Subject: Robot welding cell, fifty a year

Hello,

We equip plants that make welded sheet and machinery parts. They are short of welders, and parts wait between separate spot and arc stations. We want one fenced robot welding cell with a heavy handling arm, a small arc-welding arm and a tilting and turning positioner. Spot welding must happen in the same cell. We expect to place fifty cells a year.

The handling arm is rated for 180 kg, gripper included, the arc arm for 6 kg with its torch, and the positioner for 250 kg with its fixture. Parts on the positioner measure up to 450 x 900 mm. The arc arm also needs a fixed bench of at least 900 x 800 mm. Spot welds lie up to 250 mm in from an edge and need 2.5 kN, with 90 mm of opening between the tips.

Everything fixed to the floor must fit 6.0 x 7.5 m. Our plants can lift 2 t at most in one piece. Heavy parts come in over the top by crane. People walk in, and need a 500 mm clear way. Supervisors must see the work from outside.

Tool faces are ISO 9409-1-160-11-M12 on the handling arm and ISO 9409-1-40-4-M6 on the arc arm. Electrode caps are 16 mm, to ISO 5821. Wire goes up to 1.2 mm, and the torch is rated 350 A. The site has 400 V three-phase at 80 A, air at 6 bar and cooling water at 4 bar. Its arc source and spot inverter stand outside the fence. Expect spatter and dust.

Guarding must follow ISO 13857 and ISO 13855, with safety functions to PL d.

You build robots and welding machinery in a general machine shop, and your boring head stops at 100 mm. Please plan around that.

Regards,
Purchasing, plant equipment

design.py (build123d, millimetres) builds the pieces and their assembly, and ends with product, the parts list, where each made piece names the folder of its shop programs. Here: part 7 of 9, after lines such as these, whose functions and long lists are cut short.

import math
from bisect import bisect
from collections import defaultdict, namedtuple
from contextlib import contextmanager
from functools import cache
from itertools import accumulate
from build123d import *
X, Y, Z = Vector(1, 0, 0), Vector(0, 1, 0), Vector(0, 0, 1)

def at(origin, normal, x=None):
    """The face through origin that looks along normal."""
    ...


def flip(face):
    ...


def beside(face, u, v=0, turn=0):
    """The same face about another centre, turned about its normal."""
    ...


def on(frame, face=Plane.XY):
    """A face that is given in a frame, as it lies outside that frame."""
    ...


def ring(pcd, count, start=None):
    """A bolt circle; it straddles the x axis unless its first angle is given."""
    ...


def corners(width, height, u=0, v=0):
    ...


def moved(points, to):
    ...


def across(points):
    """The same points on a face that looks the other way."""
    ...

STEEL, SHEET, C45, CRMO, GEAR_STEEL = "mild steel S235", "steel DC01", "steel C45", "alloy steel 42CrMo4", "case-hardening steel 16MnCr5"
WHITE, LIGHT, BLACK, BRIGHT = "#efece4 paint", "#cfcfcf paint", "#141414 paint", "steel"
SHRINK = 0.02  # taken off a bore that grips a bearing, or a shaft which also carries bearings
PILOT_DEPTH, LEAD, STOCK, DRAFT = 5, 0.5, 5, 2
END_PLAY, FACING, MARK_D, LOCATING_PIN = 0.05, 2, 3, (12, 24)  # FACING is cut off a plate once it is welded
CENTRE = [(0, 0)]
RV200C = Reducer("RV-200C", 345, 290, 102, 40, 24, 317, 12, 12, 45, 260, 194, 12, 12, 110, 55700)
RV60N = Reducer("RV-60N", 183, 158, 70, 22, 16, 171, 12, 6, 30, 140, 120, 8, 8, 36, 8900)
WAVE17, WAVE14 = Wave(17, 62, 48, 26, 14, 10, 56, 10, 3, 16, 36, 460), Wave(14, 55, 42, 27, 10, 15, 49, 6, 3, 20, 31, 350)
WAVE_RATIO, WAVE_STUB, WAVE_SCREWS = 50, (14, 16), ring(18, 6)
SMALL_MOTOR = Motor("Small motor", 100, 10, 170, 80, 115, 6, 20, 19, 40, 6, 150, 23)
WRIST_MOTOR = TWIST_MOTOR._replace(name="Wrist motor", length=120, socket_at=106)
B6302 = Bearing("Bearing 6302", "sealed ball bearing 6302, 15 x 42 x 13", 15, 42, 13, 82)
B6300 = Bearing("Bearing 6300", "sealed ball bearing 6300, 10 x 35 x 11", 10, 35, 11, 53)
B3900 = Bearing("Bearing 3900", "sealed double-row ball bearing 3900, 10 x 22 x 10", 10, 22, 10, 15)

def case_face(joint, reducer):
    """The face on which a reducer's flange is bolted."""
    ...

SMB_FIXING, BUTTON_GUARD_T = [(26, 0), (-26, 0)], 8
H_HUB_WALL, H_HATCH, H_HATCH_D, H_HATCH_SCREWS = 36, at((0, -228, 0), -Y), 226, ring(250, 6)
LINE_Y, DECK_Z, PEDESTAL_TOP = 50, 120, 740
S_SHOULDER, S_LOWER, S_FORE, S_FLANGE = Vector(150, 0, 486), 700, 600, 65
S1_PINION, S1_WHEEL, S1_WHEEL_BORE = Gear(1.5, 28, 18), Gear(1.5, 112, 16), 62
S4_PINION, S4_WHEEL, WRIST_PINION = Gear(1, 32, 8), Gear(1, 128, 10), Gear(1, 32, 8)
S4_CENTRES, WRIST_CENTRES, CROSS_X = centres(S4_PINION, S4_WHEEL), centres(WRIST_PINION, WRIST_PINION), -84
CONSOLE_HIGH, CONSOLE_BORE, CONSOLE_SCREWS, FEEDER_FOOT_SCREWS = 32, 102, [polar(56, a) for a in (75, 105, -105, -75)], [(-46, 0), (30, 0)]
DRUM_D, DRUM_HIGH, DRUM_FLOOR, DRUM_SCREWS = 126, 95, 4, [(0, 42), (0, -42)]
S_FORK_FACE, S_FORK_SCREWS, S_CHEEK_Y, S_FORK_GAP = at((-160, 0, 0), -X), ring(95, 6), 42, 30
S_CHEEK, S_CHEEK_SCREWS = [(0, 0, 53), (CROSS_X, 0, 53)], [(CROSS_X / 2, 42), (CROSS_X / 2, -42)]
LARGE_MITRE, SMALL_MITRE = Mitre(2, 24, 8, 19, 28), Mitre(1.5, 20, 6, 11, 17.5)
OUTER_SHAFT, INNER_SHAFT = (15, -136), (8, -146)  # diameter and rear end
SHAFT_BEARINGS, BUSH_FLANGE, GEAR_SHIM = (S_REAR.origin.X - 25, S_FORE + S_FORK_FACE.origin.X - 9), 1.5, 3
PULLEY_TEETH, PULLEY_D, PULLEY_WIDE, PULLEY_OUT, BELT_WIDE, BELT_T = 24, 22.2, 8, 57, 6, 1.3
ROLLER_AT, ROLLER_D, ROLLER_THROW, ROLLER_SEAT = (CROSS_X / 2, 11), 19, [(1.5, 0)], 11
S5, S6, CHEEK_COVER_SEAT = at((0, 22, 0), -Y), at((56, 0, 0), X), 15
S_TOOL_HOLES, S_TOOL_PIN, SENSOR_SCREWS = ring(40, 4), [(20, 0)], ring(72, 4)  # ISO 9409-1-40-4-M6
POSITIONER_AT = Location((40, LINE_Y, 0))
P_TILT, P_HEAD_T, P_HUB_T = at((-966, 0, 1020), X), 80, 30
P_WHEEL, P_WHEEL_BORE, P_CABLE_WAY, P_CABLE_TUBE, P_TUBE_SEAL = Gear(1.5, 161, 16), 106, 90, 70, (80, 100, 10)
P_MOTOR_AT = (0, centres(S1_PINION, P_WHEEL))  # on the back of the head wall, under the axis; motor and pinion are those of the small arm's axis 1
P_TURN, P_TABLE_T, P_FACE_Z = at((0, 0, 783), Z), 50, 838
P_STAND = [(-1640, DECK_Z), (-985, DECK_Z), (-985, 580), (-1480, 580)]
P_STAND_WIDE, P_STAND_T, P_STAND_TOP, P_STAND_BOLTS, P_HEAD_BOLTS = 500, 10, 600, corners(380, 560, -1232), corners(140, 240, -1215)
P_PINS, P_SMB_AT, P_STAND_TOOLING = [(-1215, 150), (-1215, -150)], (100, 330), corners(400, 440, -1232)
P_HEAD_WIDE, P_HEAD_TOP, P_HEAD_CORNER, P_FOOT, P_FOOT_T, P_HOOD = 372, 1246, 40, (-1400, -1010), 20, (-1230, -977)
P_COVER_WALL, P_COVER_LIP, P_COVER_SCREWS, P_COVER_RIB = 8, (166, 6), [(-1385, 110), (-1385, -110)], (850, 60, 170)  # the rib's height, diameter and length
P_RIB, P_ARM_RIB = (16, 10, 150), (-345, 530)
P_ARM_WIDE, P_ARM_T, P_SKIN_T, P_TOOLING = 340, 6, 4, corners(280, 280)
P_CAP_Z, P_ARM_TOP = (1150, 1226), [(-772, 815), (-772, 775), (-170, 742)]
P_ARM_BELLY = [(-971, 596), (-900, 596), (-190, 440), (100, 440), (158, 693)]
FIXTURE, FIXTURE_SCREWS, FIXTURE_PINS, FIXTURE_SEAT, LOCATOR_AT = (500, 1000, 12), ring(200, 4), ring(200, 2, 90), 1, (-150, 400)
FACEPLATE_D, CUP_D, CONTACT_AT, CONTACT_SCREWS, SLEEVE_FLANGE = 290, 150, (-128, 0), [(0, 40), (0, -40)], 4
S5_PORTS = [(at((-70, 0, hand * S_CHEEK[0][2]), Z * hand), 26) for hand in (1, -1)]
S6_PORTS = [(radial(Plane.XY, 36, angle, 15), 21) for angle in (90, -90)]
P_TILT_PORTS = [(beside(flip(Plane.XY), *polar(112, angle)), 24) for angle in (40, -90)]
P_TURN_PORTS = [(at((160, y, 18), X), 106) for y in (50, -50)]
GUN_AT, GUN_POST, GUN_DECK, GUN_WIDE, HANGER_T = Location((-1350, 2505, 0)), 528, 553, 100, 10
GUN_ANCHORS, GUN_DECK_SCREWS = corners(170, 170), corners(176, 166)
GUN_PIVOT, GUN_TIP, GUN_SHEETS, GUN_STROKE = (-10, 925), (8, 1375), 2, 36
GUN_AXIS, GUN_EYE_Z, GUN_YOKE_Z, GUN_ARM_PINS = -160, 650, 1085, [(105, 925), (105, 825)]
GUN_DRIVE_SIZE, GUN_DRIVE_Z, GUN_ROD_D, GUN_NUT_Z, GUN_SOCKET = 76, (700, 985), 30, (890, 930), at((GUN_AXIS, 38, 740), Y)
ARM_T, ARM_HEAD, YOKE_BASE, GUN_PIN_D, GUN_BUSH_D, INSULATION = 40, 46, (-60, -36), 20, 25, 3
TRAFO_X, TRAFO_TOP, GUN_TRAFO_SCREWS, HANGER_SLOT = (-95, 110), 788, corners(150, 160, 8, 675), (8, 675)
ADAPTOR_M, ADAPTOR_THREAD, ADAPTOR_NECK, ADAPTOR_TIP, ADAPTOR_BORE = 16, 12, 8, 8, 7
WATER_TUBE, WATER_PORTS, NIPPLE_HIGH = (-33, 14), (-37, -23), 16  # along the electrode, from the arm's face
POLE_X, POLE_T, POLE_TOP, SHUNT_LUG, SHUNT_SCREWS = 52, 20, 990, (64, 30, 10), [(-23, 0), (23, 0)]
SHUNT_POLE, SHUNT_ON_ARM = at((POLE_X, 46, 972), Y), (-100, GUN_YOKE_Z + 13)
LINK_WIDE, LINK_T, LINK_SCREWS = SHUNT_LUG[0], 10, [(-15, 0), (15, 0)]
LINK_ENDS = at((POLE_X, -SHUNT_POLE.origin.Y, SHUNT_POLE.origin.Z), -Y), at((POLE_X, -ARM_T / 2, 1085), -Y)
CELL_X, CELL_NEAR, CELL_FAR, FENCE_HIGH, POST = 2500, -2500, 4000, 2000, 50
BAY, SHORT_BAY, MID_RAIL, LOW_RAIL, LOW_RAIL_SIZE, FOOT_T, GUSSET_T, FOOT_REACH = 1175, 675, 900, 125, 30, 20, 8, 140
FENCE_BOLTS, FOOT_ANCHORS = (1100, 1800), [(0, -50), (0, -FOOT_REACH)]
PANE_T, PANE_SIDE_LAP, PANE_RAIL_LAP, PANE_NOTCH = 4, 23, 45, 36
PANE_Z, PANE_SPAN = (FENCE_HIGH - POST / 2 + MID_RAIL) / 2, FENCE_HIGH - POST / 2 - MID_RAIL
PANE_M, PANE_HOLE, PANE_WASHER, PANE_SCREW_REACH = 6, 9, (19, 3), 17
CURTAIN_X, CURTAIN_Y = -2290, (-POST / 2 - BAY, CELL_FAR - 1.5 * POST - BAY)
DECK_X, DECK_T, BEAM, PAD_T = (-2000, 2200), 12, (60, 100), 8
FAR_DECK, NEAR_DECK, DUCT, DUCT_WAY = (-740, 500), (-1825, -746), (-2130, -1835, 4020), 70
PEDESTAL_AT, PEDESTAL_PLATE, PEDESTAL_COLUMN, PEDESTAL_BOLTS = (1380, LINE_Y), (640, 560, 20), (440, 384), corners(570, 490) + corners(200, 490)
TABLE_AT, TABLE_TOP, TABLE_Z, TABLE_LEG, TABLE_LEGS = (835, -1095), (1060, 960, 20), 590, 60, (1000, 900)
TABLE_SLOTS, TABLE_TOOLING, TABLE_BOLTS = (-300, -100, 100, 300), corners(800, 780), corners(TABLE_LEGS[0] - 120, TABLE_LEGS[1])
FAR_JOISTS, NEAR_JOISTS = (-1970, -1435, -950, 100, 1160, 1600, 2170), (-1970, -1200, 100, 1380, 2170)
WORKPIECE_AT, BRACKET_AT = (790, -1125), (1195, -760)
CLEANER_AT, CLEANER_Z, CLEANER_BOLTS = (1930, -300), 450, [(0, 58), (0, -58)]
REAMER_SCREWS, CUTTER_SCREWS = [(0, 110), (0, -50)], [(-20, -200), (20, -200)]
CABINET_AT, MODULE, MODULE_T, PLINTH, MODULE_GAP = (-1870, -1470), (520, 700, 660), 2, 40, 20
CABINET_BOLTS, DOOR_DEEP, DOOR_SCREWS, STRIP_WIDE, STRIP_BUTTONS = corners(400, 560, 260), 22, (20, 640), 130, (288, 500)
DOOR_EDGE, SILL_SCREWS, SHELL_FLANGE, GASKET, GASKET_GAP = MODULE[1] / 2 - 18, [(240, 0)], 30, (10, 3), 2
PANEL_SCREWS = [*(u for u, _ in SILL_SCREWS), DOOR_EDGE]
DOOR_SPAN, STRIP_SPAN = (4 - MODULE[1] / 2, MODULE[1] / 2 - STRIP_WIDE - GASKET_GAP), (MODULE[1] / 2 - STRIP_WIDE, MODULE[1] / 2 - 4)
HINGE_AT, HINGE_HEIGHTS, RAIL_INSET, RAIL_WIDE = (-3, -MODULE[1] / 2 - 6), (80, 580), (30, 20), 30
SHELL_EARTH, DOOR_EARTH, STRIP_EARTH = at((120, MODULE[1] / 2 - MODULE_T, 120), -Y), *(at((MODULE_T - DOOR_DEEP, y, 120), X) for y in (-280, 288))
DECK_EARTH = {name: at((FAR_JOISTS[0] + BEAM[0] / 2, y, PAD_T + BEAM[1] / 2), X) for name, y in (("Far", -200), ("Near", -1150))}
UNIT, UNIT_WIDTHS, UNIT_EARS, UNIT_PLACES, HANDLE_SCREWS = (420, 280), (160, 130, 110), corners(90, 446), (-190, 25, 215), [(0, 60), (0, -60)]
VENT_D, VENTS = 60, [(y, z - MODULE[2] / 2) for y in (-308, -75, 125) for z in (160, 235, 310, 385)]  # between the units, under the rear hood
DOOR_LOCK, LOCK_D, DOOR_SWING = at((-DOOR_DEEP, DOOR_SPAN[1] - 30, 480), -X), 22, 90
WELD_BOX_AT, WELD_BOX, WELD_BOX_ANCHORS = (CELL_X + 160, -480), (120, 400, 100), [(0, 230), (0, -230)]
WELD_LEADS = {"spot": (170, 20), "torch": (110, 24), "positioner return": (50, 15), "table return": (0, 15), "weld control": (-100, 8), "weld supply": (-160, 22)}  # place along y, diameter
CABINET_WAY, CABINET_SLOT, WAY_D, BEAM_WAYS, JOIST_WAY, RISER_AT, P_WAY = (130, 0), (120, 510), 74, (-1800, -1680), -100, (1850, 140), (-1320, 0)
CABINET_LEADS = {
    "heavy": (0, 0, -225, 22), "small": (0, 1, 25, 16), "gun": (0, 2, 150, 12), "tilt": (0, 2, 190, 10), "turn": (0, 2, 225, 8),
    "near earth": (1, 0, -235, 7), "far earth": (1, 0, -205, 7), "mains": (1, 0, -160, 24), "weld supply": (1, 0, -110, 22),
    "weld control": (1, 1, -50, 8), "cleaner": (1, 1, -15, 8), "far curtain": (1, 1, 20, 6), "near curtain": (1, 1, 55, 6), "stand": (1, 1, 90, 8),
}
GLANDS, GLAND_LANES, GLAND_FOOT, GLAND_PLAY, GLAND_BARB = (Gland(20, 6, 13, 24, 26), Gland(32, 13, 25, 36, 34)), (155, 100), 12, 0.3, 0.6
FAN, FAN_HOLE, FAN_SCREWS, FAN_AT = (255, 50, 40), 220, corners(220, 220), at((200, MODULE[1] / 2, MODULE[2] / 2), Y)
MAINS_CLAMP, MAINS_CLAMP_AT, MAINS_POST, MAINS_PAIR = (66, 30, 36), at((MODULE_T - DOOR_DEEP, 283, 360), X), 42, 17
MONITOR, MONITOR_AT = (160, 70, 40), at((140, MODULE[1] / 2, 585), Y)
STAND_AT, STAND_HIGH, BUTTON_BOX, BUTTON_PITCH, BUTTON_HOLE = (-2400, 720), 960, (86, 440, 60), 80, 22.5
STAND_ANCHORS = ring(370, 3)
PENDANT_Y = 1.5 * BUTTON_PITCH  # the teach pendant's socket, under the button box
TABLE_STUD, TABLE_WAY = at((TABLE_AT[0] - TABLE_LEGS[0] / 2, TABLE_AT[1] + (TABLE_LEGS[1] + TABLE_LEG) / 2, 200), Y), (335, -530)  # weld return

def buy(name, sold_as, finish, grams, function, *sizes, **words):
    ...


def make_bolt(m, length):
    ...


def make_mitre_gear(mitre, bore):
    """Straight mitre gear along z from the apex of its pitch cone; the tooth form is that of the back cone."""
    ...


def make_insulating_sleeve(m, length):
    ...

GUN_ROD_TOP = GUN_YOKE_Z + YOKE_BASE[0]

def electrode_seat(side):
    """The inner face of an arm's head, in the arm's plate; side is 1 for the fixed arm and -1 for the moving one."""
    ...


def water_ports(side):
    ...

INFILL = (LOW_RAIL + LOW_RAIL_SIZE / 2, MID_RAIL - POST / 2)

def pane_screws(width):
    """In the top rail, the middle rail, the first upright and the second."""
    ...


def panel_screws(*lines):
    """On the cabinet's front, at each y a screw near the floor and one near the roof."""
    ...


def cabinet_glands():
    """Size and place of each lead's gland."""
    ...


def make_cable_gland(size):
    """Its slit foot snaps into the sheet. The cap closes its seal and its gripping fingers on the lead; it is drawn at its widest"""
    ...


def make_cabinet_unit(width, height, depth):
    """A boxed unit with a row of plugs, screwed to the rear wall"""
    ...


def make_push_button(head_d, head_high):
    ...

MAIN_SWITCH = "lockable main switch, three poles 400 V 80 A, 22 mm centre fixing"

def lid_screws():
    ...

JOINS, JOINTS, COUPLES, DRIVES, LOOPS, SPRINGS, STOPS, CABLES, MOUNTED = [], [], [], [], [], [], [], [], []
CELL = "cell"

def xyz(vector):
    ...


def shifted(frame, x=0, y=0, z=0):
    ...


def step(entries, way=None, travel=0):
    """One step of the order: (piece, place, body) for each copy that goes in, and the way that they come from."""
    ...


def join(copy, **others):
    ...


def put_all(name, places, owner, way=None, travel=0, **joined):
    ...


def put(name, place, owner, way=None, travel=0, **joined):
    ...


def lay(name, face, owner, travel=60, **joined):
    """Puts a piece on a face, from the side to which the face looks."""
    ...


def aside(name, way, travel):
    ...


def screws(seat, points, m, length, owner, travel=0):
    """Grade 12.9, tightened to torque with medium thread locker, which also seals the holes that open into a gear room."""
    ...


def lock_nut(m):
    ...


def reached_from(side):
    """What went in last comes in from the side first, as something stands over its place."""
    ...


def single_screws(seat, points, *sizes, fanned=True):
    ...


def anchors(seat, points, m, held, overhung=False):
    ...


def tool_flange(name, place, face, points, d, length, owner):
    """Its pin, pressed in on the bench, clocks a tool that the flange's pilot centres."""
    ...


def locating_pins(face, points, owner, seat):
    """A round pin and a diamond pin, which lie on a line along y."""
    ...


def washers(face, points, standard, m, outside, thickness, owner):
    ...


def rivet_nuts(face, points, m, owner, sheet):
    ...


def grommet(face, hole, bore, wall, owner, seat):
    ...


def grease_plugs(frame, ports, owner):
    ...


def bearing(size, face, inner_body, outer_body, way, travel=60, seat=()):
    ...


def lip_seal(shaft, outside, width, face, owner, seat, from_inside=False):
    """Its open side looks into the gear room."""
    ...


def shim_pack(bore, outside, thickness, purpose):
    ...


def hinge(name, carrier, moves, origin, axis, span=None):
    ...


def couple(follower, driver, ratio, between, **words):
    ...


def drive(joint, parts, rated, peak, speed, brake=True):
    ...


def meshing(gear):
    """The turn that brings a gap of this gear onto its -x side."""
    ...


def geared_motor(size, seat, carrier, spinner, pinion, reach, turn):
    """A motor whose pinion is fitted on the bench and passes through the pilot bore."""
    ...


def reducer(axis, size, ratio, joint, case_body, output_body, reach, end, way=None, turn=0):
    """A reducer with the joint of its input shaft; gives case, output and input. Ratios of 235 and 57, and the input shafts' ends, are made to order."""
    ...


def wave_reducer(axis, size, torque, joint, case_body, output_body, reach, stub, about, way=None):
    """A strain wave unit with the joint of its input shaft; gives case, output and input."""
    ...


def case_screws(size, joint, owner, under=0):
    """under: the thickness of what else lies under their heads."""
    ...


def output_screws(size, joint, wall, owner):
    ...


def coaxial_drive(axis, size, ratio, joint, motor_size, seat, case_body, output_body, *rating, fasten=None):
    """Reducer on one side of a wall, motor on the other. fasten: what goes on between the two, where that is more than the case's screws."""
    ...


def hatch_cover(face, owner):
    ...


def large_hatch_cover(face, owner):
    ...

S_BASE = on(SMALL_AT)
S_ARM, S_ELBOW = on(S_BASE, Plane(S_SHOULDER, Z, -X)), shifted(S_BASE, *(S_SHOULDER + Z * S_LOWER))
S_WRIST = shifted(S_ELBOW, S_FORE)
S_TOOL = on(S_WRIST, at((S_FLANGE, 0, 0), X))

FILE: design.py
def fit_small_wrist(fore, tube, console):
    """Two concentric shafts, mitre gears and a timing belt in each cheek run at motor speed; bend and turn each end in a strain wave reducer."""
    tilt, flange, ahead, left = "small tilt housing", "small flange", S_BASE.x_dir, S_BASE.y_dir
    axis, roll = on(S_WRIST, at((0, 0, 0), X)), on(S_ELBOW, at((0, 0, 0), X))
    side = lambda x, hand: on(S_WRIST, at((x, 0, 0), Y * hand))
    mitre = lambda size, bore: buy(f"Mitre gear {size.teeth} teeth bore {bore}", f"hardened mitre gear, module {size.module}, {size.teeth} teeth, bore {bore} P7",
                                   BRIGHT, None, make_mitre_gear, size, bore - SHRINK, material=GEAR_STEEL)
    hinge("small tilt", fore, tilt, S_WRIST.origin, left, (-115, 115))
    hinge("small turn", tilt, flange, S_WRIST.origin, ahead, (-400, 400))
    hinge("wrist shaft", tilt, "wrist shaft", S_WRIST.origin, left)
    for name in ("tilt cross shaft", "turn cross shaft"):
        hinge(name, fore, name, side(CROSS_X, 1).origin, left)
    for name in ("outer shaft", "inner shaft"):
        hinge(name, fore, name, roll.origin, ahead)
    front = S_FORE + S_FORK_FACE.origin.X
    apex = flip(axis.offset(CROSS_X))
    with aside("wrist drive shafts", ahead, 600):
        outer = put("Outer drive shaft", roll.offset(OUTER_SHAFT[1]), "outer shaft")
        put("Steady bush", roll.offset(OUTER_SHAFT[1] + 310), "outer shaft", -ahead, 330, glue=outer)
        put("Shaft bush", roll.offset(OUTER_SHAFT[1]), "outer shaft", -ahead, 20, press=outer)
        put("Shaft bush", apex.offset(LARGE_MITRE.front), "outer shaft", ahead, 20, press=outer)
        join(outer, press=bearing(B6302, roll.offset(SHAFT_BEARINGS[1]), "outer shaft", fore, ahead, 80, tube)[0])
        lay("Outer shaft spacer", roll.offset(SHAFT_BEARINGS[1] + B6302.width), "outer shaft", 70)
        outer_mitre = put(mitre(LARGE_MITRE, OUTER_SHAFT[0]), apex, "outer shaft", ahead, 20, press=outer)
        inner = put("Inner drive shaft", roll.offset(INNER_SHAFT[1]), "inner shaft", ahead, 660)
        inner_mitre = put(mitre(SMALL_MITRE, INNER_SHAFT[0]), apex, "inner shaft", ahead, 20, press=inner)
    join(outer, press=bearing(B6302, roll.offset(SHAFT_BEARINGS[0]), "outer shaft", fore, -ahead, seat=tube)[0])
    lay(shim_pack(B6302.bore, 21, GEAR_SHIM, "the gear"), console, "outer shaft")
    with aside("small wrist", ahead, 80):
        fork = put("Small wrist fork", S_WRIST, fore)
        housing = put("Small tilt housing", axis, tilt, ahead, 100)
        grease_plugs(S_WRIST, S5_PORTS, fore)
        grease_plugs(axis, S6_PORTS, tilt)
        bend, turn, right = on(S_WRIST, S5), on(S_WRIST, S6), side(0, -1)
        _, stub, bend_shaft = wave_reducer("small tilt", WAVE17, 11, bend, fore, tilt, PULLEY_OUT - S5.origin.Y, WAVE_STUB, left, left)
        join(stub, press=housing)
        screws(flip(case_face(bend, WAVE17)), ring(WAVE17.pcd, WAVE17.count), WAVE17.m, WAVE17.screw, fore)
        with aside("wrist shaft unit", -left, 60):
            wrist_shaft = put("Long cross shaft", right, "wrist shaft")
            races = [bearing(B6300, right.offset(y - B6300.width), "wrist shaft", owner, -left) for y, owner in ((S_FORK_GAP - 1, tilt), (S_CHEEK_Y, fore))]
            thickness = S_FORK_GAP - 1 - B6300.width - SMALL_MITRE.back
            put(shim_pack(B6300.bore, 16, thickness, "the mesh"), right.offset(SMALL_MITRE.back), "wrist shaft", left, 20)
            wrist_mitre = put(mitre(SMALL_MITRE, B3900.bore), beside(right, 0, 0, 180 / SMALL_MITRE.teeth), "wrist shaft", left, 20, press=wrist_shaft)
        for (inner_ring, outer_ring), seat in zip(races, (housing, fork)):
            join(inner_ring, press=wrist_shaft)
            join(outer_ring, press=seat)
        with aside("small turn unit", ahead, 60):
            turn_shaft = wave_reducer("small turn", WAVE14, 5.4, turn, tilt, flange, S6.origin.X - SMALL_MITRE.front, None, ahead)[2]
            flange_mitre = put(mitre(SMALL_MITRE, B3900.bore), axis, "small turn input", -ahead, 20, press=turn_shaft)
        case_screws(WAVE14, turn, tilt)
        tool_flange("Small tool flange", axis, S_TOOL, S_TOOL_PIN, 6, 16, flange)
        screws(axis.offset(S_FLANGE - 6), WAVE_SCREWS, WAVE14.m, 8, flange)
        cross, pulleys, belts = {}, {}, {}
        for hand, size, owner, length, driven, end in ((1, LARGE_MITRE, "tilt cross shaft", "Short", "small tilt input", bend_shaft),
                                                       (-1, SMALL_MITRE, "turn cross shaft", "Long", "wrist shaft", wrist_shaft)):
            face, roller = side(CROSS_X, hand), beside(side(0, hand).offset(S_CHEEK_Y), *ROLLER_AT)
            cross[hand] = put(mitre(size, B3900.bore), beside(face, 0, 0, 180 / size.teeth), owner, -ahead, 110)
            lay(f"{length} mitre spacer", face.offset(size.back), owner)
            race = bearing(B3900, face.offset(S_CHEEK_Y - B3900.width), owner, fore, face.z_dir, seat=fork)[0]
            shaft = lay(f"{length} cross shaft", face, owner, press=[race, cross[hand]])
            pulleys[hand] = [lay("Wrist pulley", side(x, hand).offset(PULLEY_OUT - PULLEY_WIDE), spinner, press=seat) for x, spinner, seat in ((CROSS_X, owner, shaft), (0, driven, end))]
            belts[hand] = lay("Wrist belt", side(0, hand).offset(PULLEY_OUT - (PULLEY_WIDE + BELT_WIDE) / 2), fore, 20)
            step([("Belt roller stud", roller, fore), ("Belt roller", roller, fore)], roller.y_dir, 60)
            screws(roller.offset(ROLLER_SEAT), ROLLER_THROW, 4, 20, fore)
            lay("Small cheek cover", side(0, hand).offset(S_CHEEK_Y), fore, 30)
            screws(side(0, hand).offset(S_CHEEK_Y + CHEEK_COVER_SEAT), S_CHEEK_SCREWS, 4, 20, fore)
    single_screws(flip(roll.offset(front - 12)), S_FORK_SCREWS, 5, 20, fore)

    gears = [lay("Outer shaft gear", console.offset(GEAR_SHIM), "outer shaft", press=outer),
             lay("Inner shaft gear", console.offset(GEAR_SHIM + WRIST_PINION.width + BUSH_FLANGE + END_PLAY), "inner shaft", press=inner)]  # pressed home on a feeler gauge
    lay("Wrist motor console", console, fore)
    screws(console.offset(CONSOLE_HIGH), CONSOLE_SCREWS, 4, 40, fore)
    for hand, name, shaft, gear, reach, rating in ((1, "small tilt", "outer shaft", gears[0], 21, (11, 23, 400)), (-1, "small turn", "inner shaft", gears[1], 11, (5, 15, 460))):
        seat = beside(console.offset(CONSOLE_HIGH), hand * WRIST_CENTRES)
        parts, pinion = geared_motor(WRIST_MOTOR, seat, fore, f"{name} motor", "Wrist motor pinion", reach, meshing(WRIST_PINION))
        hinge(f"{name} motor", fore, f"{name} motor", seat.origin, ahead)
        couple(f"{name} motor", shaft, -1, (pinion, gear))
        drive(name, parts, *rating)
    lay("Wrist lead drum", console.offset(CONSOLE_HIGH), fore, 130)
    screws(console.offset(CONSOLE_HIGH + DRUM_FLOOR), DRUM_SCREWS, 4, 10, fore, 130)
    DRIVES[-1]["with"] = "small tilt"
    couple("tilt cross shaft", "small tilt input", 1, pulleys[1], belt=belts[1])
    couple("outer shaft", "tilt cross shaft", 1, (outer_mitre, cross[1]))
    couple("wrist shaft", "small turn input", 1, (wrist_mitre, flange_mitre))
    couple("turn cross shaft", "wrist shaft", 1, pulleys[-1], belt=belts[-1])
    couple("inner shaft", "turn cross shaft", -1, (inner_mitre, cross[-1]))


P_BASE = on(POSITIONER_AT)


def fit_positioner():
    base, arm, table = P_BASE, "swing arm", "faceplate"
    sideways = lambda y: on(base, at((0, y, 0), -Y))
    rib = lambda x, z, half, way: on(base, at((x, (half + P_RIB[0] / 2) * way.Y, z), X))
    with aside("positioner stand", Z, 60):
        top = put("Stand top", base.offset(P_STAND[2][1]), CELL)
        sides = put_all("Stand side", [sideways(P_STAND_WIDE / 2), sideways(P_STAND_T - P_STAND_WIDE / 2)], CELL, -Z, 20, weld=top)
        put_all("Stand web", [on(base, at((x, 0, DECK_Z), X)) for x in (P_STAND[3][0], P_STAND[2][0] - P_STAND_T)], CELL, -Z, 480, weld=[top, *sides])
        for side, (_, y) in zip(sides, P_STAND_BOLTS[1:3]):
            put("Stand foot", shifted(base, P_STAND_BOLTS[0][0] - 190, y, DECK_Z), CELL, -Z, 30, weld=side)
        web = beside(on(base, at((P_STAND[3][0], 0, DECK_Z), X)), *P_SMB_AT)
        put("Measurement unit", web.offset(P_STAND_T), CELL, -Z, 400)
        screws(flip(web), SMB_FIXING, 4, 20, CELL)
    screws(base.offset(DECK_Z + 12), P_STAND_BOLTS, 12, 35, CELL)
    locating_pins(base.offset(P_STAND_TOP), P_PINS, CELL, top)
    joint = on(base, P_TILT)
    back = case_face(joint, RV200C).offset(-P_HEAD_T)
    with aside("positioner head", Z, 60):
        foot = put("Head foot", base.offset(P_STAND_TOP), CELL)
        wall = put("Head wall", back, CELL, Z, 20, weld=foot)
        put("Head hood", on(base, at((P_HOOD[0], 0, P_TILT.origin.Z), X)), CELL, Z, 640, weld=[foot, wall])
    screws(base.offset(P_STAND_TOP + P_FOOT_T), P_HEAD_BOLTS, 16, 60, CELL)
    hinge("positioner tilt", CELL, arm, joint.origin, X, (-180, 180))
    with aside("positioner tilt reducer unit", X, 140):
        shaft = reducer("positioner tilt", RV200C, 34.86, joint, CELL, arm, RV200C.length + 3 + P_WHEEL.width, P_WHEEL_BORE)[2]
        wheel = lay("Positioner centre wheel", beside(flip(joint).offset(RV200C.length + 3), 0, 0, -90), "positioner tilt input", press=shaft)
    case_screws(RV200C, joint, CELL)
    lip_seal(*P_TUBE_SEAL, flip(back), CELL, wall)
    grease_plugs(back, P_TILT_PORTS, CELL)
    seat = beside(flip(back), *P_MOTOR_AT)
    parts, pinion = geared_motor(SMALL_MOTOR, seat, CELL, "positioner tilt motor", "Small swing pinion", SMALL_MOTOR.shaft_l - S1_PINION.width, 90)
    hinge("positioner tilt motor", CELL, "positioner tilt motor", seat.origin, joint.z_dir)
    couple("positioner tilt motor", "positioner tilt input", -P_WHEEL.teeth / S1_PINION.teeth, (pinion, wheel))
    drive("positioner tilt", parts, 1090, 3000, 90)
    lay("Head cover", on(base, at((P_HOOD[0], 0, 0), -X, -Y)), CELL, 300)
    single_screws(base.offset(P_STAND_TOP + P_FOOT_T + P_COVER_LIP[1] + 0.5), P_COVER_SCREWS, 6, 20, CELL, fanned=False)
    turn = on(base, P_TURN)
    under = case_face(turn, RV60N).offset(-P_TABLE_T)
    hatches = on(base, at((P_ARM_TOP[1][0] + P_SKIN_T / 2, 0, P_TILT.origin.Z), X)), flip(base.offset(P_ARM_BELLY[2][1] - P_SKIN_T / 2))
    with aside("swing arm unit", X, 170):
        hub = put("Swing hub plate", joint.offset(-PILOT_DEPTH), arm)
        sides = [put("Swing arm side", sideways(y), arm, way, 20, weld=hub) for y, way in ((P_ARM_WIDE / 2 + P_ARM_T, Y), (-P_ARM_WIDE / 2, -Y))]
        for side, way in zip(sides, (Y, -Y)):
            put("Positioner rib", rib(*P_ARM_RIB, P_ARM_WIDE / 2 + P_ARM_T, way), arm, way, 20, weld=side)
        put("Turn gear wall", under, arm, Z, 80, weld=sides)
        put("Swing arm top", sideways(P_ARM_WIDE / 2), arm, Z, 500, weld=sides)
        skin = lay("Swing arm front", hatches[0].offset(-P_SKIN_T), arm, 20, weld=sides)
        put("Swing arm cap", joint.offset(P_ARM_BELLY[0][0] - P_TILT.origin.X), arm, Z, 90, weld=[hub, skin, *sides])
        put("Swing arm belly", sideways(P_ARM_WIDE / 2), arm, -Z, 280, weld=sides)
        rivet_nuts(hatches[0], H_HATCH_SCREWS, 6, arm, skin)
        lay("Positioner cable tube", flip(joint), arm, 40, press=hub)
    output_screws(RV200C, joint, P_HUB_T - PILOT_DEPTH, arm)
    large_hatch_cover(hatches[0], arm)
    hinge("positioner turn", arm, table, turn.origin, Z, (-360, 360))
    coaxial_drive("positioner turn", RV60N, 121, turn, SMALL_MOTOR, flip(under), arm, table, 350, 900, 150)
    hatch_cover(hatches[1], arm)
    grease_plugs(under, P_TURN_PORTS, arm)
    contact = beside(case_face(turn, RV60N), *CONTACT_AT)
    step([("Return contact foot", contact, arm), ("Return contact", contact, arm)], Z, 60)
    screws(contact.offset(8), CONTACT_SCREWS, 6, 20, arm)
    lay("Insulating cup", turn, table)
    faceplate, wall = lay("Faceplate", turn, table), P_FACE_Z - P_TURN.origin.Z - 18
    sleeve = buy("Insulating sleeve", "flanged insulating sleeve for M8, glass epoxy, with steel washer", "#b9a45a plastic", 5, make_insulating_sleeve, 8, wall - INSULATION - 1)
    put_all(sleeve, [beside(turn.offset(wall), *p) for p in ring(RV60N.out_pcd, RV60N.out_count)], table, Z, 60)
    output_screws(RV60N, turn, wall + SLEEVE_FLANGE, table)
    locating_pins(base.offset(P_FACE_Z - FIXTURE_SEAT), FIXTURE_PINS, table, faceplate)
    face = base.offset(P_FACE_Z - FIXTURE_SEAT + FIXTURE[2])
    with aside("fixture", Z, 40):
        fixture = put("Fixture plate", face.offset(-FIXTURE[2]), table)
        put_all("Fixture locator", [beside(beside(face, 0, 0, angle), *LOCATOR_AT) for angle in (0, 180)], table, Z, 20, weld=fixture)
    screws(face, FIXTURE_SCREWS, 12, 35, table)


GUN = on(GUN_AT)
GUN_PLATE, GUN_ARMS = on(GUN, at((0, ARM_T / 2, 0), -Y)), {1: CELL, -1: "gun arm"}
SHUNT_ENDS = (on(GUN, SHUNT_POLE), CELL), (flip(beside(GUN_PLATE, *SHUNT_ON_ARM)), GUN_ARMS[-1])


def fit_gun():
    sideways = lambda y: on(GUN, at((0, y, 0), -Y))
    arm, case, rod, outside = GUN_ARMS[-1], "gun cylinder", "gun rod", GUN_WIDE / 2 + HANGER_T
    eye, yoke, line = (GUN_AXIS, GUN_EYE_Z), (GUN_AXIS, GUN_YOKE_Z), shifted(GUN, GUN_AXIS)

    def bushes(points, owner, seat):
        for face in (beside(sideways(0), *p) for p in points):
            for half in (face, flip(face)):
                lay("Gun bush", half, owner, 30, press=seat)

    def pins(points, owner):
        put_all("Gun pin", [beside(sideways(-outside), *p) for p in points], owner, -Y, 2 * outside + 10)
        screws(washers(flip(sideways(outside)), across(points), "ISO 7093", 10, 30, 2.5, owner), across(points), 10, 25, owner)

    with aside("gun post unit", Z, 40):
        foot = put("Gun post foot", GUN, CELL)
        post = lay("Gun post", GUN.offset(FOOT_T), CELL, weld=foot)
        lay("Gun post cap", GUN.offset(GUN_POST - 12), CELL, weld=post)
    anchors(GUN.offset(FOOT_T), GUN_ANCHORS, 12, [foot], overhung=True)
    with aside("gun frame", Z, 40):
        flange = put("Gun flange", GUN.offset(GUN_POST), CELL)
        put_all("Gun hanger", [sideways(outside), sideways(-GUN_WIDE / 2)], CELL, Z, 20, weld=flange)
    screws(GUN.offset(GUN_DECK), GUN_DECK_SCREWS, 10, 35, CELL)
    step([("Gun transformer", GUN, CELL), *(("Transformer pole", beside(GUN, POLE_X, 0, turn), CELL) for turn in (0, 180))], Z, 420)
    screws(sideways(-outside), GUN_TRAFO_SCREWS, 10, 25, CELL)
    screws(flip(sideways(outside)), across(GUN_TRAFO_SCREWS), 10, 25, CELL)
    for side, name, held, bushed, way in ((1, "Gun fixed arm", GUN_ARM_PINS, GUN_ARM_PINS, Z), (-1, "Gun moving arm", [GUN_PIVOT], [GUN_PIVOT, yoke], -X)):
        owner, seat = GUN_ARMS[side], on(GUN_PLATE, electrode_seat(side))
        with aside(f"{name.lower()} unit", way, 220):
            blade = put(name, GUN_PLATE, owner)
            lay("Water tube", seat.offset(WATER_TUBE[0]), owner, 40, solder=blade)
            adaptor = lay("Electrode adaptor", seat, owner, 30)
            lay("Electrode cap", seat.offset(ADAPTOR_NECK), owner, 20, press=adaptor)
            for port in water_ports(side):
                lay("Water nipple", on(GUN_PLATE, port), owner, 20)
            bushes(bushed, owner, blade)
        pins(held, CELL)
    put("Gun arm link", GUN, CELL, -Y, 40)
    for face, points in zip(LINK_ENDS, (SHUNT_SCREWS, LINK_SCREWS)):
        screws(on(GUN, face).offset(LINK_T), points, 8, 25, CELL)
    for face, owner in SHUNT_ENDS:
        lay("Shunt lug", face, owner)
        screws(face.offset(SHUNT_LUG[2]), SHUNT_SCREWS, 8, 25, owner)
    with aside("gun drive", -X, 80):
        parts = step([("Gun cylinder", GUN, case), ("Gun rod", line, rod)])
        lay("Gun yoke", beside(line.offset(GUN_ROD_TOP), 0, 0, 90), rod, 30)
        bushes([eye], case, parts[0])
    pins([eye], CELL)
    pins([yoke], rod)
    centre = lambda point: beside(sideways(0), *point).origin
    hinge("gun cylinder swing", CELL, case, centre(eye), Y, (-6, 1))
    JOINTS.append({"name": "gun", "type": "slide", "on": case, "moves": rod, "at": xyz(line.offset(GUN_DRIVE_Z[1]).origin), "axis": xyz(Z), "range": [-GUN_STROKE, 0]})
    hinge("gun arm swing", CELL, arm, centre(GUN_PIVOT), Y, (-14, 1))
    LOOPS.append({"between": [rod, arm], "at": xyz(centre(yoke)), "axis": xyz(Y)})
    drive("gun", parts, 7000, 9000, 200)


def curtain_place(y):
    return beside(Plane.XY, CURTAIN_X, y, 90 if y < STAND_AT[1] else -90)


def curtain_face(y):
    """The back of a light curtain's bar."""
    return on(curtain_place(y), at((-12, 0, 0), -X, Z))

def fit_fence():
    edge, near, far = CELL_X - POST / 2, CELL_NEAR + POST / 2, CELL_FAR - POST / 2
    panels = [(-CELL_X, near, 0, 2, BAY), (0, near, 0, 2, BAY), (edge, CELL_NEAR + POST, 90, 4, BAY), (edge, CELL_X, 90, 2, SHORT_BAY),
              (CELL_X, far + POST, 180, 2, BAY), (0, far + POST, 180, 2, BAY), (-edge, CELL_FAR, -90, 2, BAY), (-edge, POST, -90, 2, BAY)]
    windows = []
    for number, (x, y, turn, bays, width) in enumerate(panels, 1):
        panel, kind = beside(Plane.XY, x, y, turn), "Fence" if width == BAY else "Fence short"
        spots, way = [POST / 2 + k * (width + POST) for k in range(bays + 1)], panel.x_dir
        with aside(f"fence panel {number}", -panel.y_dir, 120):
            uprights = [put("Fence post", shifted(panel, spots[0], 0, FOOT_T), CELL)]
            for start, end in zip(spots, spots[1:]):
                rail = lambda z: on(panel, at((start + POST / 2, 0, z), X))
                rails = put_all(f"{kind} rail", [rail(FENCE_HIGH - POST / 2), rail(MID_RAIL)], CELL, way, 20, weld=uprights[-1])
                rails.append(put(f"{kind} low rail", rail(LOW_RAIL), CELL, way, 20, weld=uprights[-1]))
                name, foot = ("Fence post", FOOT_T) if end == spots[-1] else ("Fence mullion", LOW_RAIL - LOW_RAIL_SIZE / 2)
                uprights.append(put(name, shifted(panel, end, 0, foot), CELL, way, 20, weld=rails))
                lay(f"{kind} sheet", on(panel, at(((start + end) / 2, 0, sum(INFILL) / 2), -Y)), CELL, 40, weld=rails[1:])  # stitch welds
                windows.append((f"{kind} pane", on(panel, at(((start + end) / 2, -POST / 2, PANE_Z), -Y)), pane_screws(width), rails[:2] + uprights[-2:]))
            feet = []
            for spot, post in ((spots[0], uprights[0]), (spots[-1], uprights[-1])):
                feet.append(put("Fence foot", shifted(panel, spot), CELL, -Z, 20, weld=post))
                put("Fence gusset", on(panel, Plane((spot + POST / 2 - 2, -POST / 2, FOOT_T), -Y, -X)), CELL, -panel.y_dir, 160, weld=[post, feet[-1]])
            if x == -edge and turn == -90:
                back = curtain_face(beside(panel, spots[1]).origin.Y).offset(GUSSET_T / 2)
                put_all("Curtain arm", [at(back.origin + Z * z + Y * (GUSSET_T / 2), -Y) for z in FENCE_BOLTS], CELL, X, 20, weld=uprights[1])
            for plug, upright in zip(put_all("Post plug", [shifted(panel, spot, 0, FENCE_HIGH) for spot in spots], CELL, Z, 20), uprights):
                join(plug, press=upright)
        anchors(panel.offset(FOOT_T), moved(FOOT_ANCHORS, (spots[0], 0)) + moved(FOOT_ANCHORS, (spots[-1], 0)), 12, feet)
    seams = [(0, near, X), (0, far + POST, X), (edge, CELL_X, Y)] + [(hand * edge, y, way) for hand in (1, -1) for y, way in ((CELL_NEAR + POST, -Y), (CELL_FAR, Y))]
    heights = [(z, 0) for z in FENCE_BOLTS]

    def sleeved(face):
        put_all("Post sleeve", [beside(face, *p) for p in heights], CELL, face.z_dir, POST + 10)
        return washers(face.offset(POST), heights, "ISO 7093", 10, 30, 2.5, CELL)

    for x, y, way in seams:
        seam = at((x, y, 0), way, Z)
        head, tail = sleeved(seam), sleeved(flip(seam))
        screws(head, heights, 10, 120, CELL)
        put_all(lock_nut(10), [beside(tail, *p) for p in heights], CELL, -way, 30)
    for y in CURTAIN_Y:
        put("Light curtain", curtain_place(y), CELL, curtain_place(y).x_dir, 30)
        screws(curtain_face(y).offset(GUSSET_T), heights, 10, 25, CELL)
    for name, face, spots, tubes in windows:
        for points, tube in zip(spots, tubes):
            rivet_nuts(face, points, PANE_M, CELL, tube)
        lay(name, face, CELL, 30)
        put_all("Pane screw", [beside(face.offset(PANE_T), *p) for p in sum(spots, [])], CELL, face.z_dir, PANE_SCREW_REACH + 2)


def fit_platform():
    level, top = PAD_T + BEAM[1] / 2, Plane.XY.offset(DECK_Z)
    for name, (low, high), spans in (("Far", FAR_DECK, FAR_JOISTS), ("Near", NEAR_DECK, NEAR_JOISTS)):
        lines, pads, places = (low + BEAM[0] / 2, high - BEAM[0] / 2), [], []
        with aside(f"{name.lower()} platform", Z, 140):
            sheet = put(f"{name} deck", top.offset(-DECK_T), CELL)
            beams = put_all("Deck beam", [at((DECK_X[0], y, level), X) for y in lines], CELL, -Z, 20, weld=sheet)
            joists = put_all(f"{name} joist", [at((x, low + BEAM[0], level), Y) for x in spans], CELL, -Z, 120, weld=[sheet, *beams])
            lay("Earth stud", DECK_EARTH[name], CELL, 20, weld=joists[0])
            reached_from(-Z * 120)
            if spans is FAR_JOISTS:  # positioner and pedestal stand on this deck
                for joist, x in zip(joists[1:-1], spans[1:-1]):
                    put("Deck pad", beside(Plane.XY, x, LINE_Y, 90), CELL, -Z, 20, weld=joist)
            for beam, y in zip(beams, lines):
                places += [beside(Plane.XY, DECK_X[0] + 30, y, 180), beside(Plane.XY, DECK_X[1] - 30, y)]
                pads += put_all("Deck pad", places[-2:] + [beside(Plane.XY, x, y) for x in NEAR_JOISTS[1:-1]], CELL, -Z, 20, weld=beam)[:2]
        anchors(Plane.XY.offset(PAD_T), [tuple(beside(place, 62).origin)[:2] for place in places], 16, pads)
    for k in range(2):
        start = DECK_X[0] + k * DUCT[2] / 2
        with aside(f"duct {k + 1}", Z, 140):
            duct = put("Cable duct", at((start, 0, 0), X), CELL)
            grommet(at((start + BEAM_WAYS[0] - DECK_X[0], DUCT[1] + 1.5, level), Y), DUCT_WAY, DUCT_WAY - 7, 3, CELL, duct)
        anchors(Plane.XY.offset(3), [(start + u, DUCT[0] - 28) for u in (200, DUCT[2] / 2 - 200)], 12, [duct])

    pedestal, thick = beside(top, *PEDESTAL_AT), PEDESTAL_PLATE[2]
    with aside("pedestal", Z, 40):
        foot = put("Pedestal foot", pedestal, CELL)
        first = lay("Pedestal half", pedestal.offset(thick), CELL, weld=foot)
        second = put("Pedestal half", beside(pedestal.offset(thick), 0, 0, 180), CELL, -Y, 300, weld=[foot, first])
        lay("Pedestal top", pedestal.offset(PEDESTAL_TOP - DECK_Z - thick), CELL, weld=[first, second])
    screws(pedestal.offset(thick), PEDESTAL_BOLTS, 12, 35, CELL)

    table, high = beside(top, *TABLE_AT), TABLE_Z - TABLE_TOP[2] - DECK_Z
    (long, wide), spots = TABLE_LEGS, corners(*TABLE_LEGS)
    with aside("table", Z, 40):
        sheet = put("Table top", table.offset(high), CELL)
        legs = put_all("Table leg", [shifted(table, *p, PAD_T) for p in spots], CELL, -Z, 20, weld=sheet)
        for a, b in ((1, 0), (2, 3)):
            put("Table long rail", on(table, at((TABLE_LEG / 2 - long / 2, spots[a][1], high - POST / 2), X)), CELL, -Z, 460, weld=[legs[a], legs[b]])
        for z in (high - POST / 2, 90):
            for a, b in ((3, 0), (2, 1)):
                put("Table short rail", on(table, at((spots[a][0], TABLE_LEG / 2 - wide / 2, z), Y)), CELL, -Z, 460, weld=[legs[a], legs[b]])
        for leg, (u, v) in zip(legs, spots):
            put("Table foot", beside(beside(table, u, v, 180 if u > 0 else 0), 25), CELL, -Z, 20, weld=leg)
        lay("Return stud", TABLE_STUD, CELL, 20, weld=legs[1])
    single_screws(table.offset(PAD_T), TABLE_BOLTS, 12, 35, CELL, fanned=False)
    lay("Workpiece vessel", at((*WORKPIECE_AT, TABLE_Z), Z), CELL, rests=sheet)
    lay("Workpiece bracket", at((*BRACKET_AT, TABLE_Z), Z), CELL, rests=sheet)

    station = beside(Plane.XY, *CLEANER_AT)
    shelf = station.offset(CLEANER_Z)
    with aside("torch service station", Z, 40):
        foot = put("Cleaner foot", station.offset(DECK_Z), CELL)
        post = lay("Cleaner post", station.offset(DECK_Z + 12), CELL, weld=foot)
        put("Cleaner hose rest", on(station, at((-10, POST / 2, 270), X)), CELL, Y, 20, weld=post)
        lay("Cleaner shelf", shelf.offset(-12), CELL, weld=post)
        lay("Torch cleaner", shelf, CELL)
        cutter = lay("Wire cutter", shelf, CELL)
        screws(flip(shelf.offset(-12)), across(REAMER_SCREWS + CUTTER_SCREWS), 8, 25, CELL)
        lay("Tool point gauge", shifted(shelf, 12, -200, 400), CELL, press=cutter)  # its stem is clamped
    screws(station.offset(DECK_Z + 12), CLEANER_BOLTS, 12, 35, CELL)


def button(kind, face):
    sold_as, colour, head = {
        "Stop button": ("emergency stop button 22 mm, two normally closed contacts, 24 V 2 A", "#d80c0c", (40, 30)),
        "Start button": ("lit push button 22 mm, green, 24 V 2 A", "#0f9a1e", (24, 12)),
        "Reset button": ("lit push button 22 mm, yellow, 24 V 2 A", "#e0d018", (24, 12)),
        "Mode switch": ("rotary selector switch 22 mm, 24 V 2 A", "#f0f0f0", (29, 24)),
        "Main switch": (MAIN_SWITCH, "#d80c0c", (56, 30)),
    }[kind]
    buy(kind, sold_as, colour + " plastic", 45, make_push_button, *head, threads=[{"male": True, "d": 22, "pitch": 1, "from": [0, 0, 0], "to": [0, 0, -14]}])
    handle = lay(kind, face, CELL)
    lay("Button nut", flip(face).offset(2), CELL, 50)
    if sold_as == MAIN_SWITCH:
        put("Main switch block", face, CELL, -face.z_dir, 30, press=handle)  # it latches


CABINET = shifted(Plane.XY, *CABINET_AT, DECK_Z)
CABINET_UNITS = [
    [("Heavy drive unit", "six-axis servo drive unit, three-phase 400 V 13 kW, with rectifier, fans and safe torque off", 22000),
     ("Small drive unit", "six-axis servo drive unit, three-phase 400 V 4 kW, with rectifier, fans and safe torque off", 14000),
     ("Added axis drive unit", "three-axis servo drive unit, three-phase 400 V 4 kW, with rectifier, fans and safe torque off", 11000)],
    [("Mains unit", "mains unit 400 V 80 A: a fused outlet for each unit, earth bar, filter and two safety contactors in series", 14000),
     ("Computer unit", "robot computer 24 V 120 W with axis computers, two-channel safety board, I/O and fused 24 V outlets", 9000),
     ("Power supply", "power supply 400 V to 24 V 40 A 960 W", 5000)],
]


def fit_glands(face, bottom):
    for size, spot in cabinet_glands():
        gland = buy(f"Cable gland {size.m}", f"snap-in cable gland size {size.m} with strain relief and two-part seal, IP68, for {size.least} to {size.most} mm", "#8d9096 plastic", None,
                    make_cable_gland, size, material="PA6")
        lay(gland, beside(face, *spot), CELL, 20, snap=bottom)


def fit_cabinet():
    deep, wide, high = MODULE
    t = MODULE_T
    with aside("cabinet", Z, 60):
        below, shells = [], []
        for level, units in enumerate(CABINET_UNITS):
            module = CABINET.offset(PLINTH + level * (high + MODULE_GAP))
            floor = put("Cabinet floor" if level else "Cabinet bottom", beside(module, deep / 2), CELL, *((Z, 20) if below else ()), weld=below)
            if not level:
                put_all("Cabinet plinth", [on(CABINET, at((0, 0, 0), X)), on(CABINET, at((deep, 0, 0), -X, -Y))], CELL, -Z, 20, weld=floor)
                for turn in (0, 180):
                    put("Cabinet skirt", beside(CABINET, *CABINET_WAY, turn), CELL, -Z, 50, weld=floor)
                fit_glands(module.offset(t), floor)
            shell = lay("Cabinet shell", module.offset(t), CELL, weld=floor)
            rivet_nuts(on(module, at((0, 0, 0), -X)), panel_screws(DOOR_EDGE), 4, CELL, shell)
            rivet_nuts(on(module, at((deep - t, 0, high / 2), -X)), [p for y in UNIT_PLACES for p in moved(UNIT_EARS, (y, 0))], 4, CELL, shell)
            lay("Earth stud", on(module, SHELL_EARTH), CELL, 60, weld=shell)
            reached_from(-X * 200)
            roof = lay("Cabinet lid" if level else "Cabinet floor", beside(module.offset(high - t), deep / 2), CELL, weld=shell)
            for z, sheet in zip(DOOR_SCREWS, (floor, roof)):
                put("Cabinet sill", on(module, at((0, 0, z), X)), CELL, -X, 20, weld=sheet)
            put_all("Hinge pin half", [shifted(module, *HINGE_AT, z) for z in HINGE_HEIGHTS], CELL, -Y, 20, weld=shell)
            shells.append(shell)
            edge, z = wide / 2 - RAIL_INSET[1], high + MODULE_GAP / 2
            below = put_all("Cabinet lifting rail", [on(module, at((RAIL_INSET[0], hand * edge, z), X)) for hand in (1, -1)], CELL, Z, 20, weld=roof)
            if not level:
                lines = (RAIL_INSET[0] + RAIL_WIDE / 2, deep - RAIL_INSET[0] - RAIL_WIDE / 2)
                below += put_all("Cabinet cross rail", [on(module, at((x, RAIL_WIDE / 2 - edge, z), Y)) for x in lines], CELL, Z, 30, weld=roof)
            put_all("Vent grille", [beside(on(module, at((deep, 0, high / 2), X)), *p) for p in VENTS], CELL, X, 20, snap=shell)
            rear = lambda y: on(module, at((deep, y, 40 + 80 * level), -Y))
            cowl = put("Cabinet fan hood", rear(wide / 2 - t - 4), CELL, X, 20, weld=shell)
            for y, way in ((wide / 2 - 4, Y), (t + 4 - wide / 2, -Y)):
                put("Fan hood side", rear(y), CELL, way, 20, weld=cowl)
    bolt = buy("Bolt M12x16", "ISO4017 M12x16", "zinc steel", None, make_bolt, 12, 16)
    for u, v in CABINET_BOLTS:  # a spanner reaches them through the plinth's open ends
        lay(bolt, shifted(CABINET, u, v, 4), CELL, 18)
        reached_from(X * (u - deep / 2))
    for level, units in enumerate(CABINET_UNITS):
        module = CABINET.offset(PLINTH + level * (high + MODULE_GAP))
        fan, monitor = on(module, FAN_AT), on(module, MONITOR_AT)
        lay("Cabinet filter fan", fan, CELL)
        screws(flip(fan).offset(t), FAN_SCREWS, 4, 10, CELL, 80)
        reached_from(-X * 400)
        lay("Zone monitor", flip(monitor).offset(t), CELL)
        reached_from(-X * 300)
        screws(monitor, SMB_FIXING, 4, 10, CELL)
        for y, width, (name, sold_as, grams) in zip(UNIT_PLACES, UNIT_WIDTHS, units):
            wall = on(module, at((deep - t, y, high / 2), -X))
            lay(buy(name, sold_as, "zinc steel", grams, make_cabinet_unit, width, *UNIT), wall, CELL, 540)
            screws(wall.offset(3), UNIT_EARS, 4, 10, CELL, 540)
        spacers = lambda lines: [beside(on(module, at((0, 0, 0), -X)), *p) for p in panel_screws(*lines)]
        ends = [module.offset(z) for z in (2 * t, high - 3 * t)]
        lay("Door gasket", on(module, at((0, 0, high / 2), -X)), CELL, 20, glue=shells[level])
        leaf, latch, lock = f"door {level + 1}", f"door lock {level + 1}", on(module, DOOR_LOCK)
        with aside(f"cabinet {leaf}", Z, 20):
            door = put("Cabinet door", module, leaf)
            put_all("Door end", ends, leaf, X, 30, weld=door)
            barrels = put_all("Hinge barrel half", [shifted(module, *HINGE_AT, z) for z in HINGE_HEIGHTS], leaf, -Y, 20, weld=door)
            lay("Earth stud", on(module, DOOR_EARTH), leaf, 30, weld=door)
            put("Cabinet ledge", on(module, at((-DOOR_DEEP, wide / 2 - STRIP_WIDE - 8, 100 * level), -Y)), leaf, -X, 20, weld=door)
            handle = on(module, at((-DOOR_DEEP, wide / 2 - STRIP_WIDE - 50, high / 2), -X))
            lay("Door handle", handle, leaf)
            screws(flip(handle).offset(t), HANDLE_SCREWS, 6, 16, leaf)
            housing = lay("Lock housing", lock, leaf, 30)
            lay("Button nut", flip(lock).offset(t), leaf, 30)
            cam = put("Lock cam", lock, latch, X, 30)
        reached_from(-X * 60)
        hinge(latch, leaf, latch, lock.origin, X, (0, 90))
        hinge(leaf, CELL, leaf, shifted(module, *HINGE_AT, HINGE_HEIGHTS[0]).origin, Z, (0, DOOR_SWING))
        JOINTS[-2:] = {**JOINTS[-1], "after": {latch: 90}, "lifts_off": True, "holds_by": "hand"}, JOINTS[-2]
        STOPS.extend([{"joint": leaf, "at": DOOR_SWING, "between": [barrels[0], barrels[0].replace("barrel", "pin")]},
                      *({"joint": latch, "at": angle, "between": [cam, housing]} for angle in (0, 90))])
        with aside(f"switch strip {level + 1}", -X, 60):
            strip = put("Cabinet switch strip", module, CELL)
            put_all("Switch strip end", ends, CELL, X, 30, weld=strip)
            lay("Seam gasket", on(module, at((-GASKET[1] - GASKET[0] / 2, STRIP_SPAN[0], high / 2), -Y)), CELL, 20, glue=strip)
            put_all("Door spacer", spacers(PANEL_SCREWS), CELL, X, 20, weld=strip)
            lay("Earth stud", on(module, STRIP_EARTH), CELL, 30, weld=strip)
            if not level:
                lay("Mains clamp post", on(module, MAINS_CLAMP_AT), CELL, 30, weld=strip)
            for k, kind in enumerate(("Stop button", "Mode switch") if level else ("Main switch", "Start button")):
                button(kind, beside(on(module, at((-DOOR_DEEP, *STRIP_BUTTONS), -X)), 0, k * BUTTON_PITCH))
            if not level:
                post = on(module, MAINS_CLAMP_AT)
                lay("Mains clamp", post.offset(MAINS_POST), CELL)
                screws(post.offset(MAINS_POST + MAINS_CLAMP[2]), CENTRE, 8, 50, CELL)
        screws(on(module, at((-DOOR_DEEP, 0, 0), -X)), panel_screws(*PANEL_SCREWS), 4, 30, CELL)
    box = shifted(Plane.XY, *WELD_BOX_AT)
    anchors(box.offset(3), WELD_BOX_ANCHORS, 12, [lay("Weld connection box", box, CELL)])


def fit_button_stand():
    stand = beside(Plane.XY, *STAND_AT)
    top = on(stand, at((0, 0, STAND_HIGH + BUTTON_BOX[2]), Z, Y))
    with aside("button stand", Z, 40):
        disc = put("Stand disc", stand, CELL)
        tube = lay("Stand tube", stand.offset(FOOT_T), CELL, weld=disc)
        tray = put("Button tray", on(stand, at((4.5 - BUTTON_BOX[0] / 2, 0, STAND_HIGH), X)), CELL, Z, 20, weld=tube)
        rivet_nuts(top.offset(-2), lid_screws(), 4, CELL, tray)
        grommet(on(stand, at((25.5, 0, 45), X)), 14, 8, 6, CELL, tube)
    anchors(stand.offset(FOOT_T), STAND_ANCHORS, 12, [disc])
    socket = on(stand, at((0, PENDANT_Y, STAND_HIGH), -Z))
    lay("Pendant socket", socket, CELL)
    lay("Button nut", flip(socket).offset(2), CELL)
    with aside("button lid unit", Z, 80):
        put("Button lid", on(stand, at((0, BUTTON_BOX[1] / 2, STAND_HIGH), -Y)), CELL)
        for k, kind in enumerate(("Start button", "Reset button", "Stop button", "Reset button", "Start button"), -2):
            button(kind, beside(top, k * BUTTON_PITCH))
    screws(top, lid_screws(), 4, 10, CELL)


# ================================================================ Cables and hoses
SHEATH, FLOOR_SHEATH, AIR_HOSE, EARTH = "black rubber", "#8d9096 plastic", "#2a62c9 plastic", "#9cc41c plastic"  # plugs and cable ties are left out


def stations(*runs):
    """runs: (body, frame, points in that frame); a point's fourth entry, if it has one, is its direction."""
    return [(owner, frame.from_local_coords(p[:3]), frame.from_local_coords(p[3]) - frame.origin if len(p) > 3 else None) for owner, frame, points in runs for p in points]


def directed(route):
    """Gives each station that has no direction that of the arc through its neighbours."""
    spots = [spot for _, spot, _ in route]
    arc = lambda k: sum(((b - a) * (1000 / (b - a).length ** 2) for a, b in zip(spots[max(k - 1, 0):k + 1], spots[max(k, 1):k + 2])), Vector())
    return [(owner, spot, (arc(k) if way is None else way).normalized()) for k, (owner, spot, way) in enumerate(route)]


def cable(d, route, finish=SHEATH):
    CABLES.append({"d": d, "finish": finish, "through": [[owner, xyz(spot), xyz(way)] for owner, spot, way in directed(route)]})


def loom(count, radius, *runs):
    """The routes of strands that lie side by side round one line."""
    line, strands = directed(stations(*runs)), [[] for _ in range(count)]
    side = Plane((0, 0, 0), z_dir=line[0][2]).x_dir
    for (owner, spot, way), (_, _, before) in zip(line, line[:1] + line):
        side = (side - (before + way) * (side.dot(way) / (1.001 + before.dot(way)))).normalized()
        for strand, (u, v) in zip(strands, ring(2 * radius, count, 0)):
            strand.append((owner, spot + side * u + way.cross(side) * v, way))
    return strands


def plug(level, unit, row, way=-X):
    """A plug on one of the cabinet's units."""
    x, z = MODULE[0] - MODULE_T - UNIT[1] - 16, PLINTH + level * (MODULE[2] + MODULE_GAP) + MODULE[2] / 2 + row * UNIT[0] / 4
    return (x, UNIT_PLACES[unit], z, way)


def from_cabinet(lead):
    """From a unit's lowest plug down through the lead's gland, and on under the deck."""
    level, unit, place, _ = CABINET_LEADS[lead]
    (x, y, z, way), lane = plug(level, unit, -1), GLAND_LANES[level]
    y += 28 * math.tanh((place - y) / 50)
    return stations((CELL, CABINET, [(x, y, z, way), (lane, y, z - 80, -Z), (lane, place, PLINTH + 40, -Z), (lane, place, 20, -Z), (lane, place + 85, -62, Y)]))


def from_weld_box(lead):
    """From a gland of the welders' connection box, in under the fence."""
    return stations((CELL, shifted(Plane.XY, *WELD_BOX_AT), [(-WELD_BOX[0] / 2 - 20, WELD_LEADS[lead][0], WELD_BOX[2] / 2, -X)]))


def weld_cable(lead, route, finish=SHEATH):
    cable(WELD_LEADS[lead][1], from_weld_box(lead) + route, finish)


def field_cable(lead, route, finish=SHEATH):
    cable(CABINET_LEADS[lead][3], from_cabinet(lead) + route, finish)
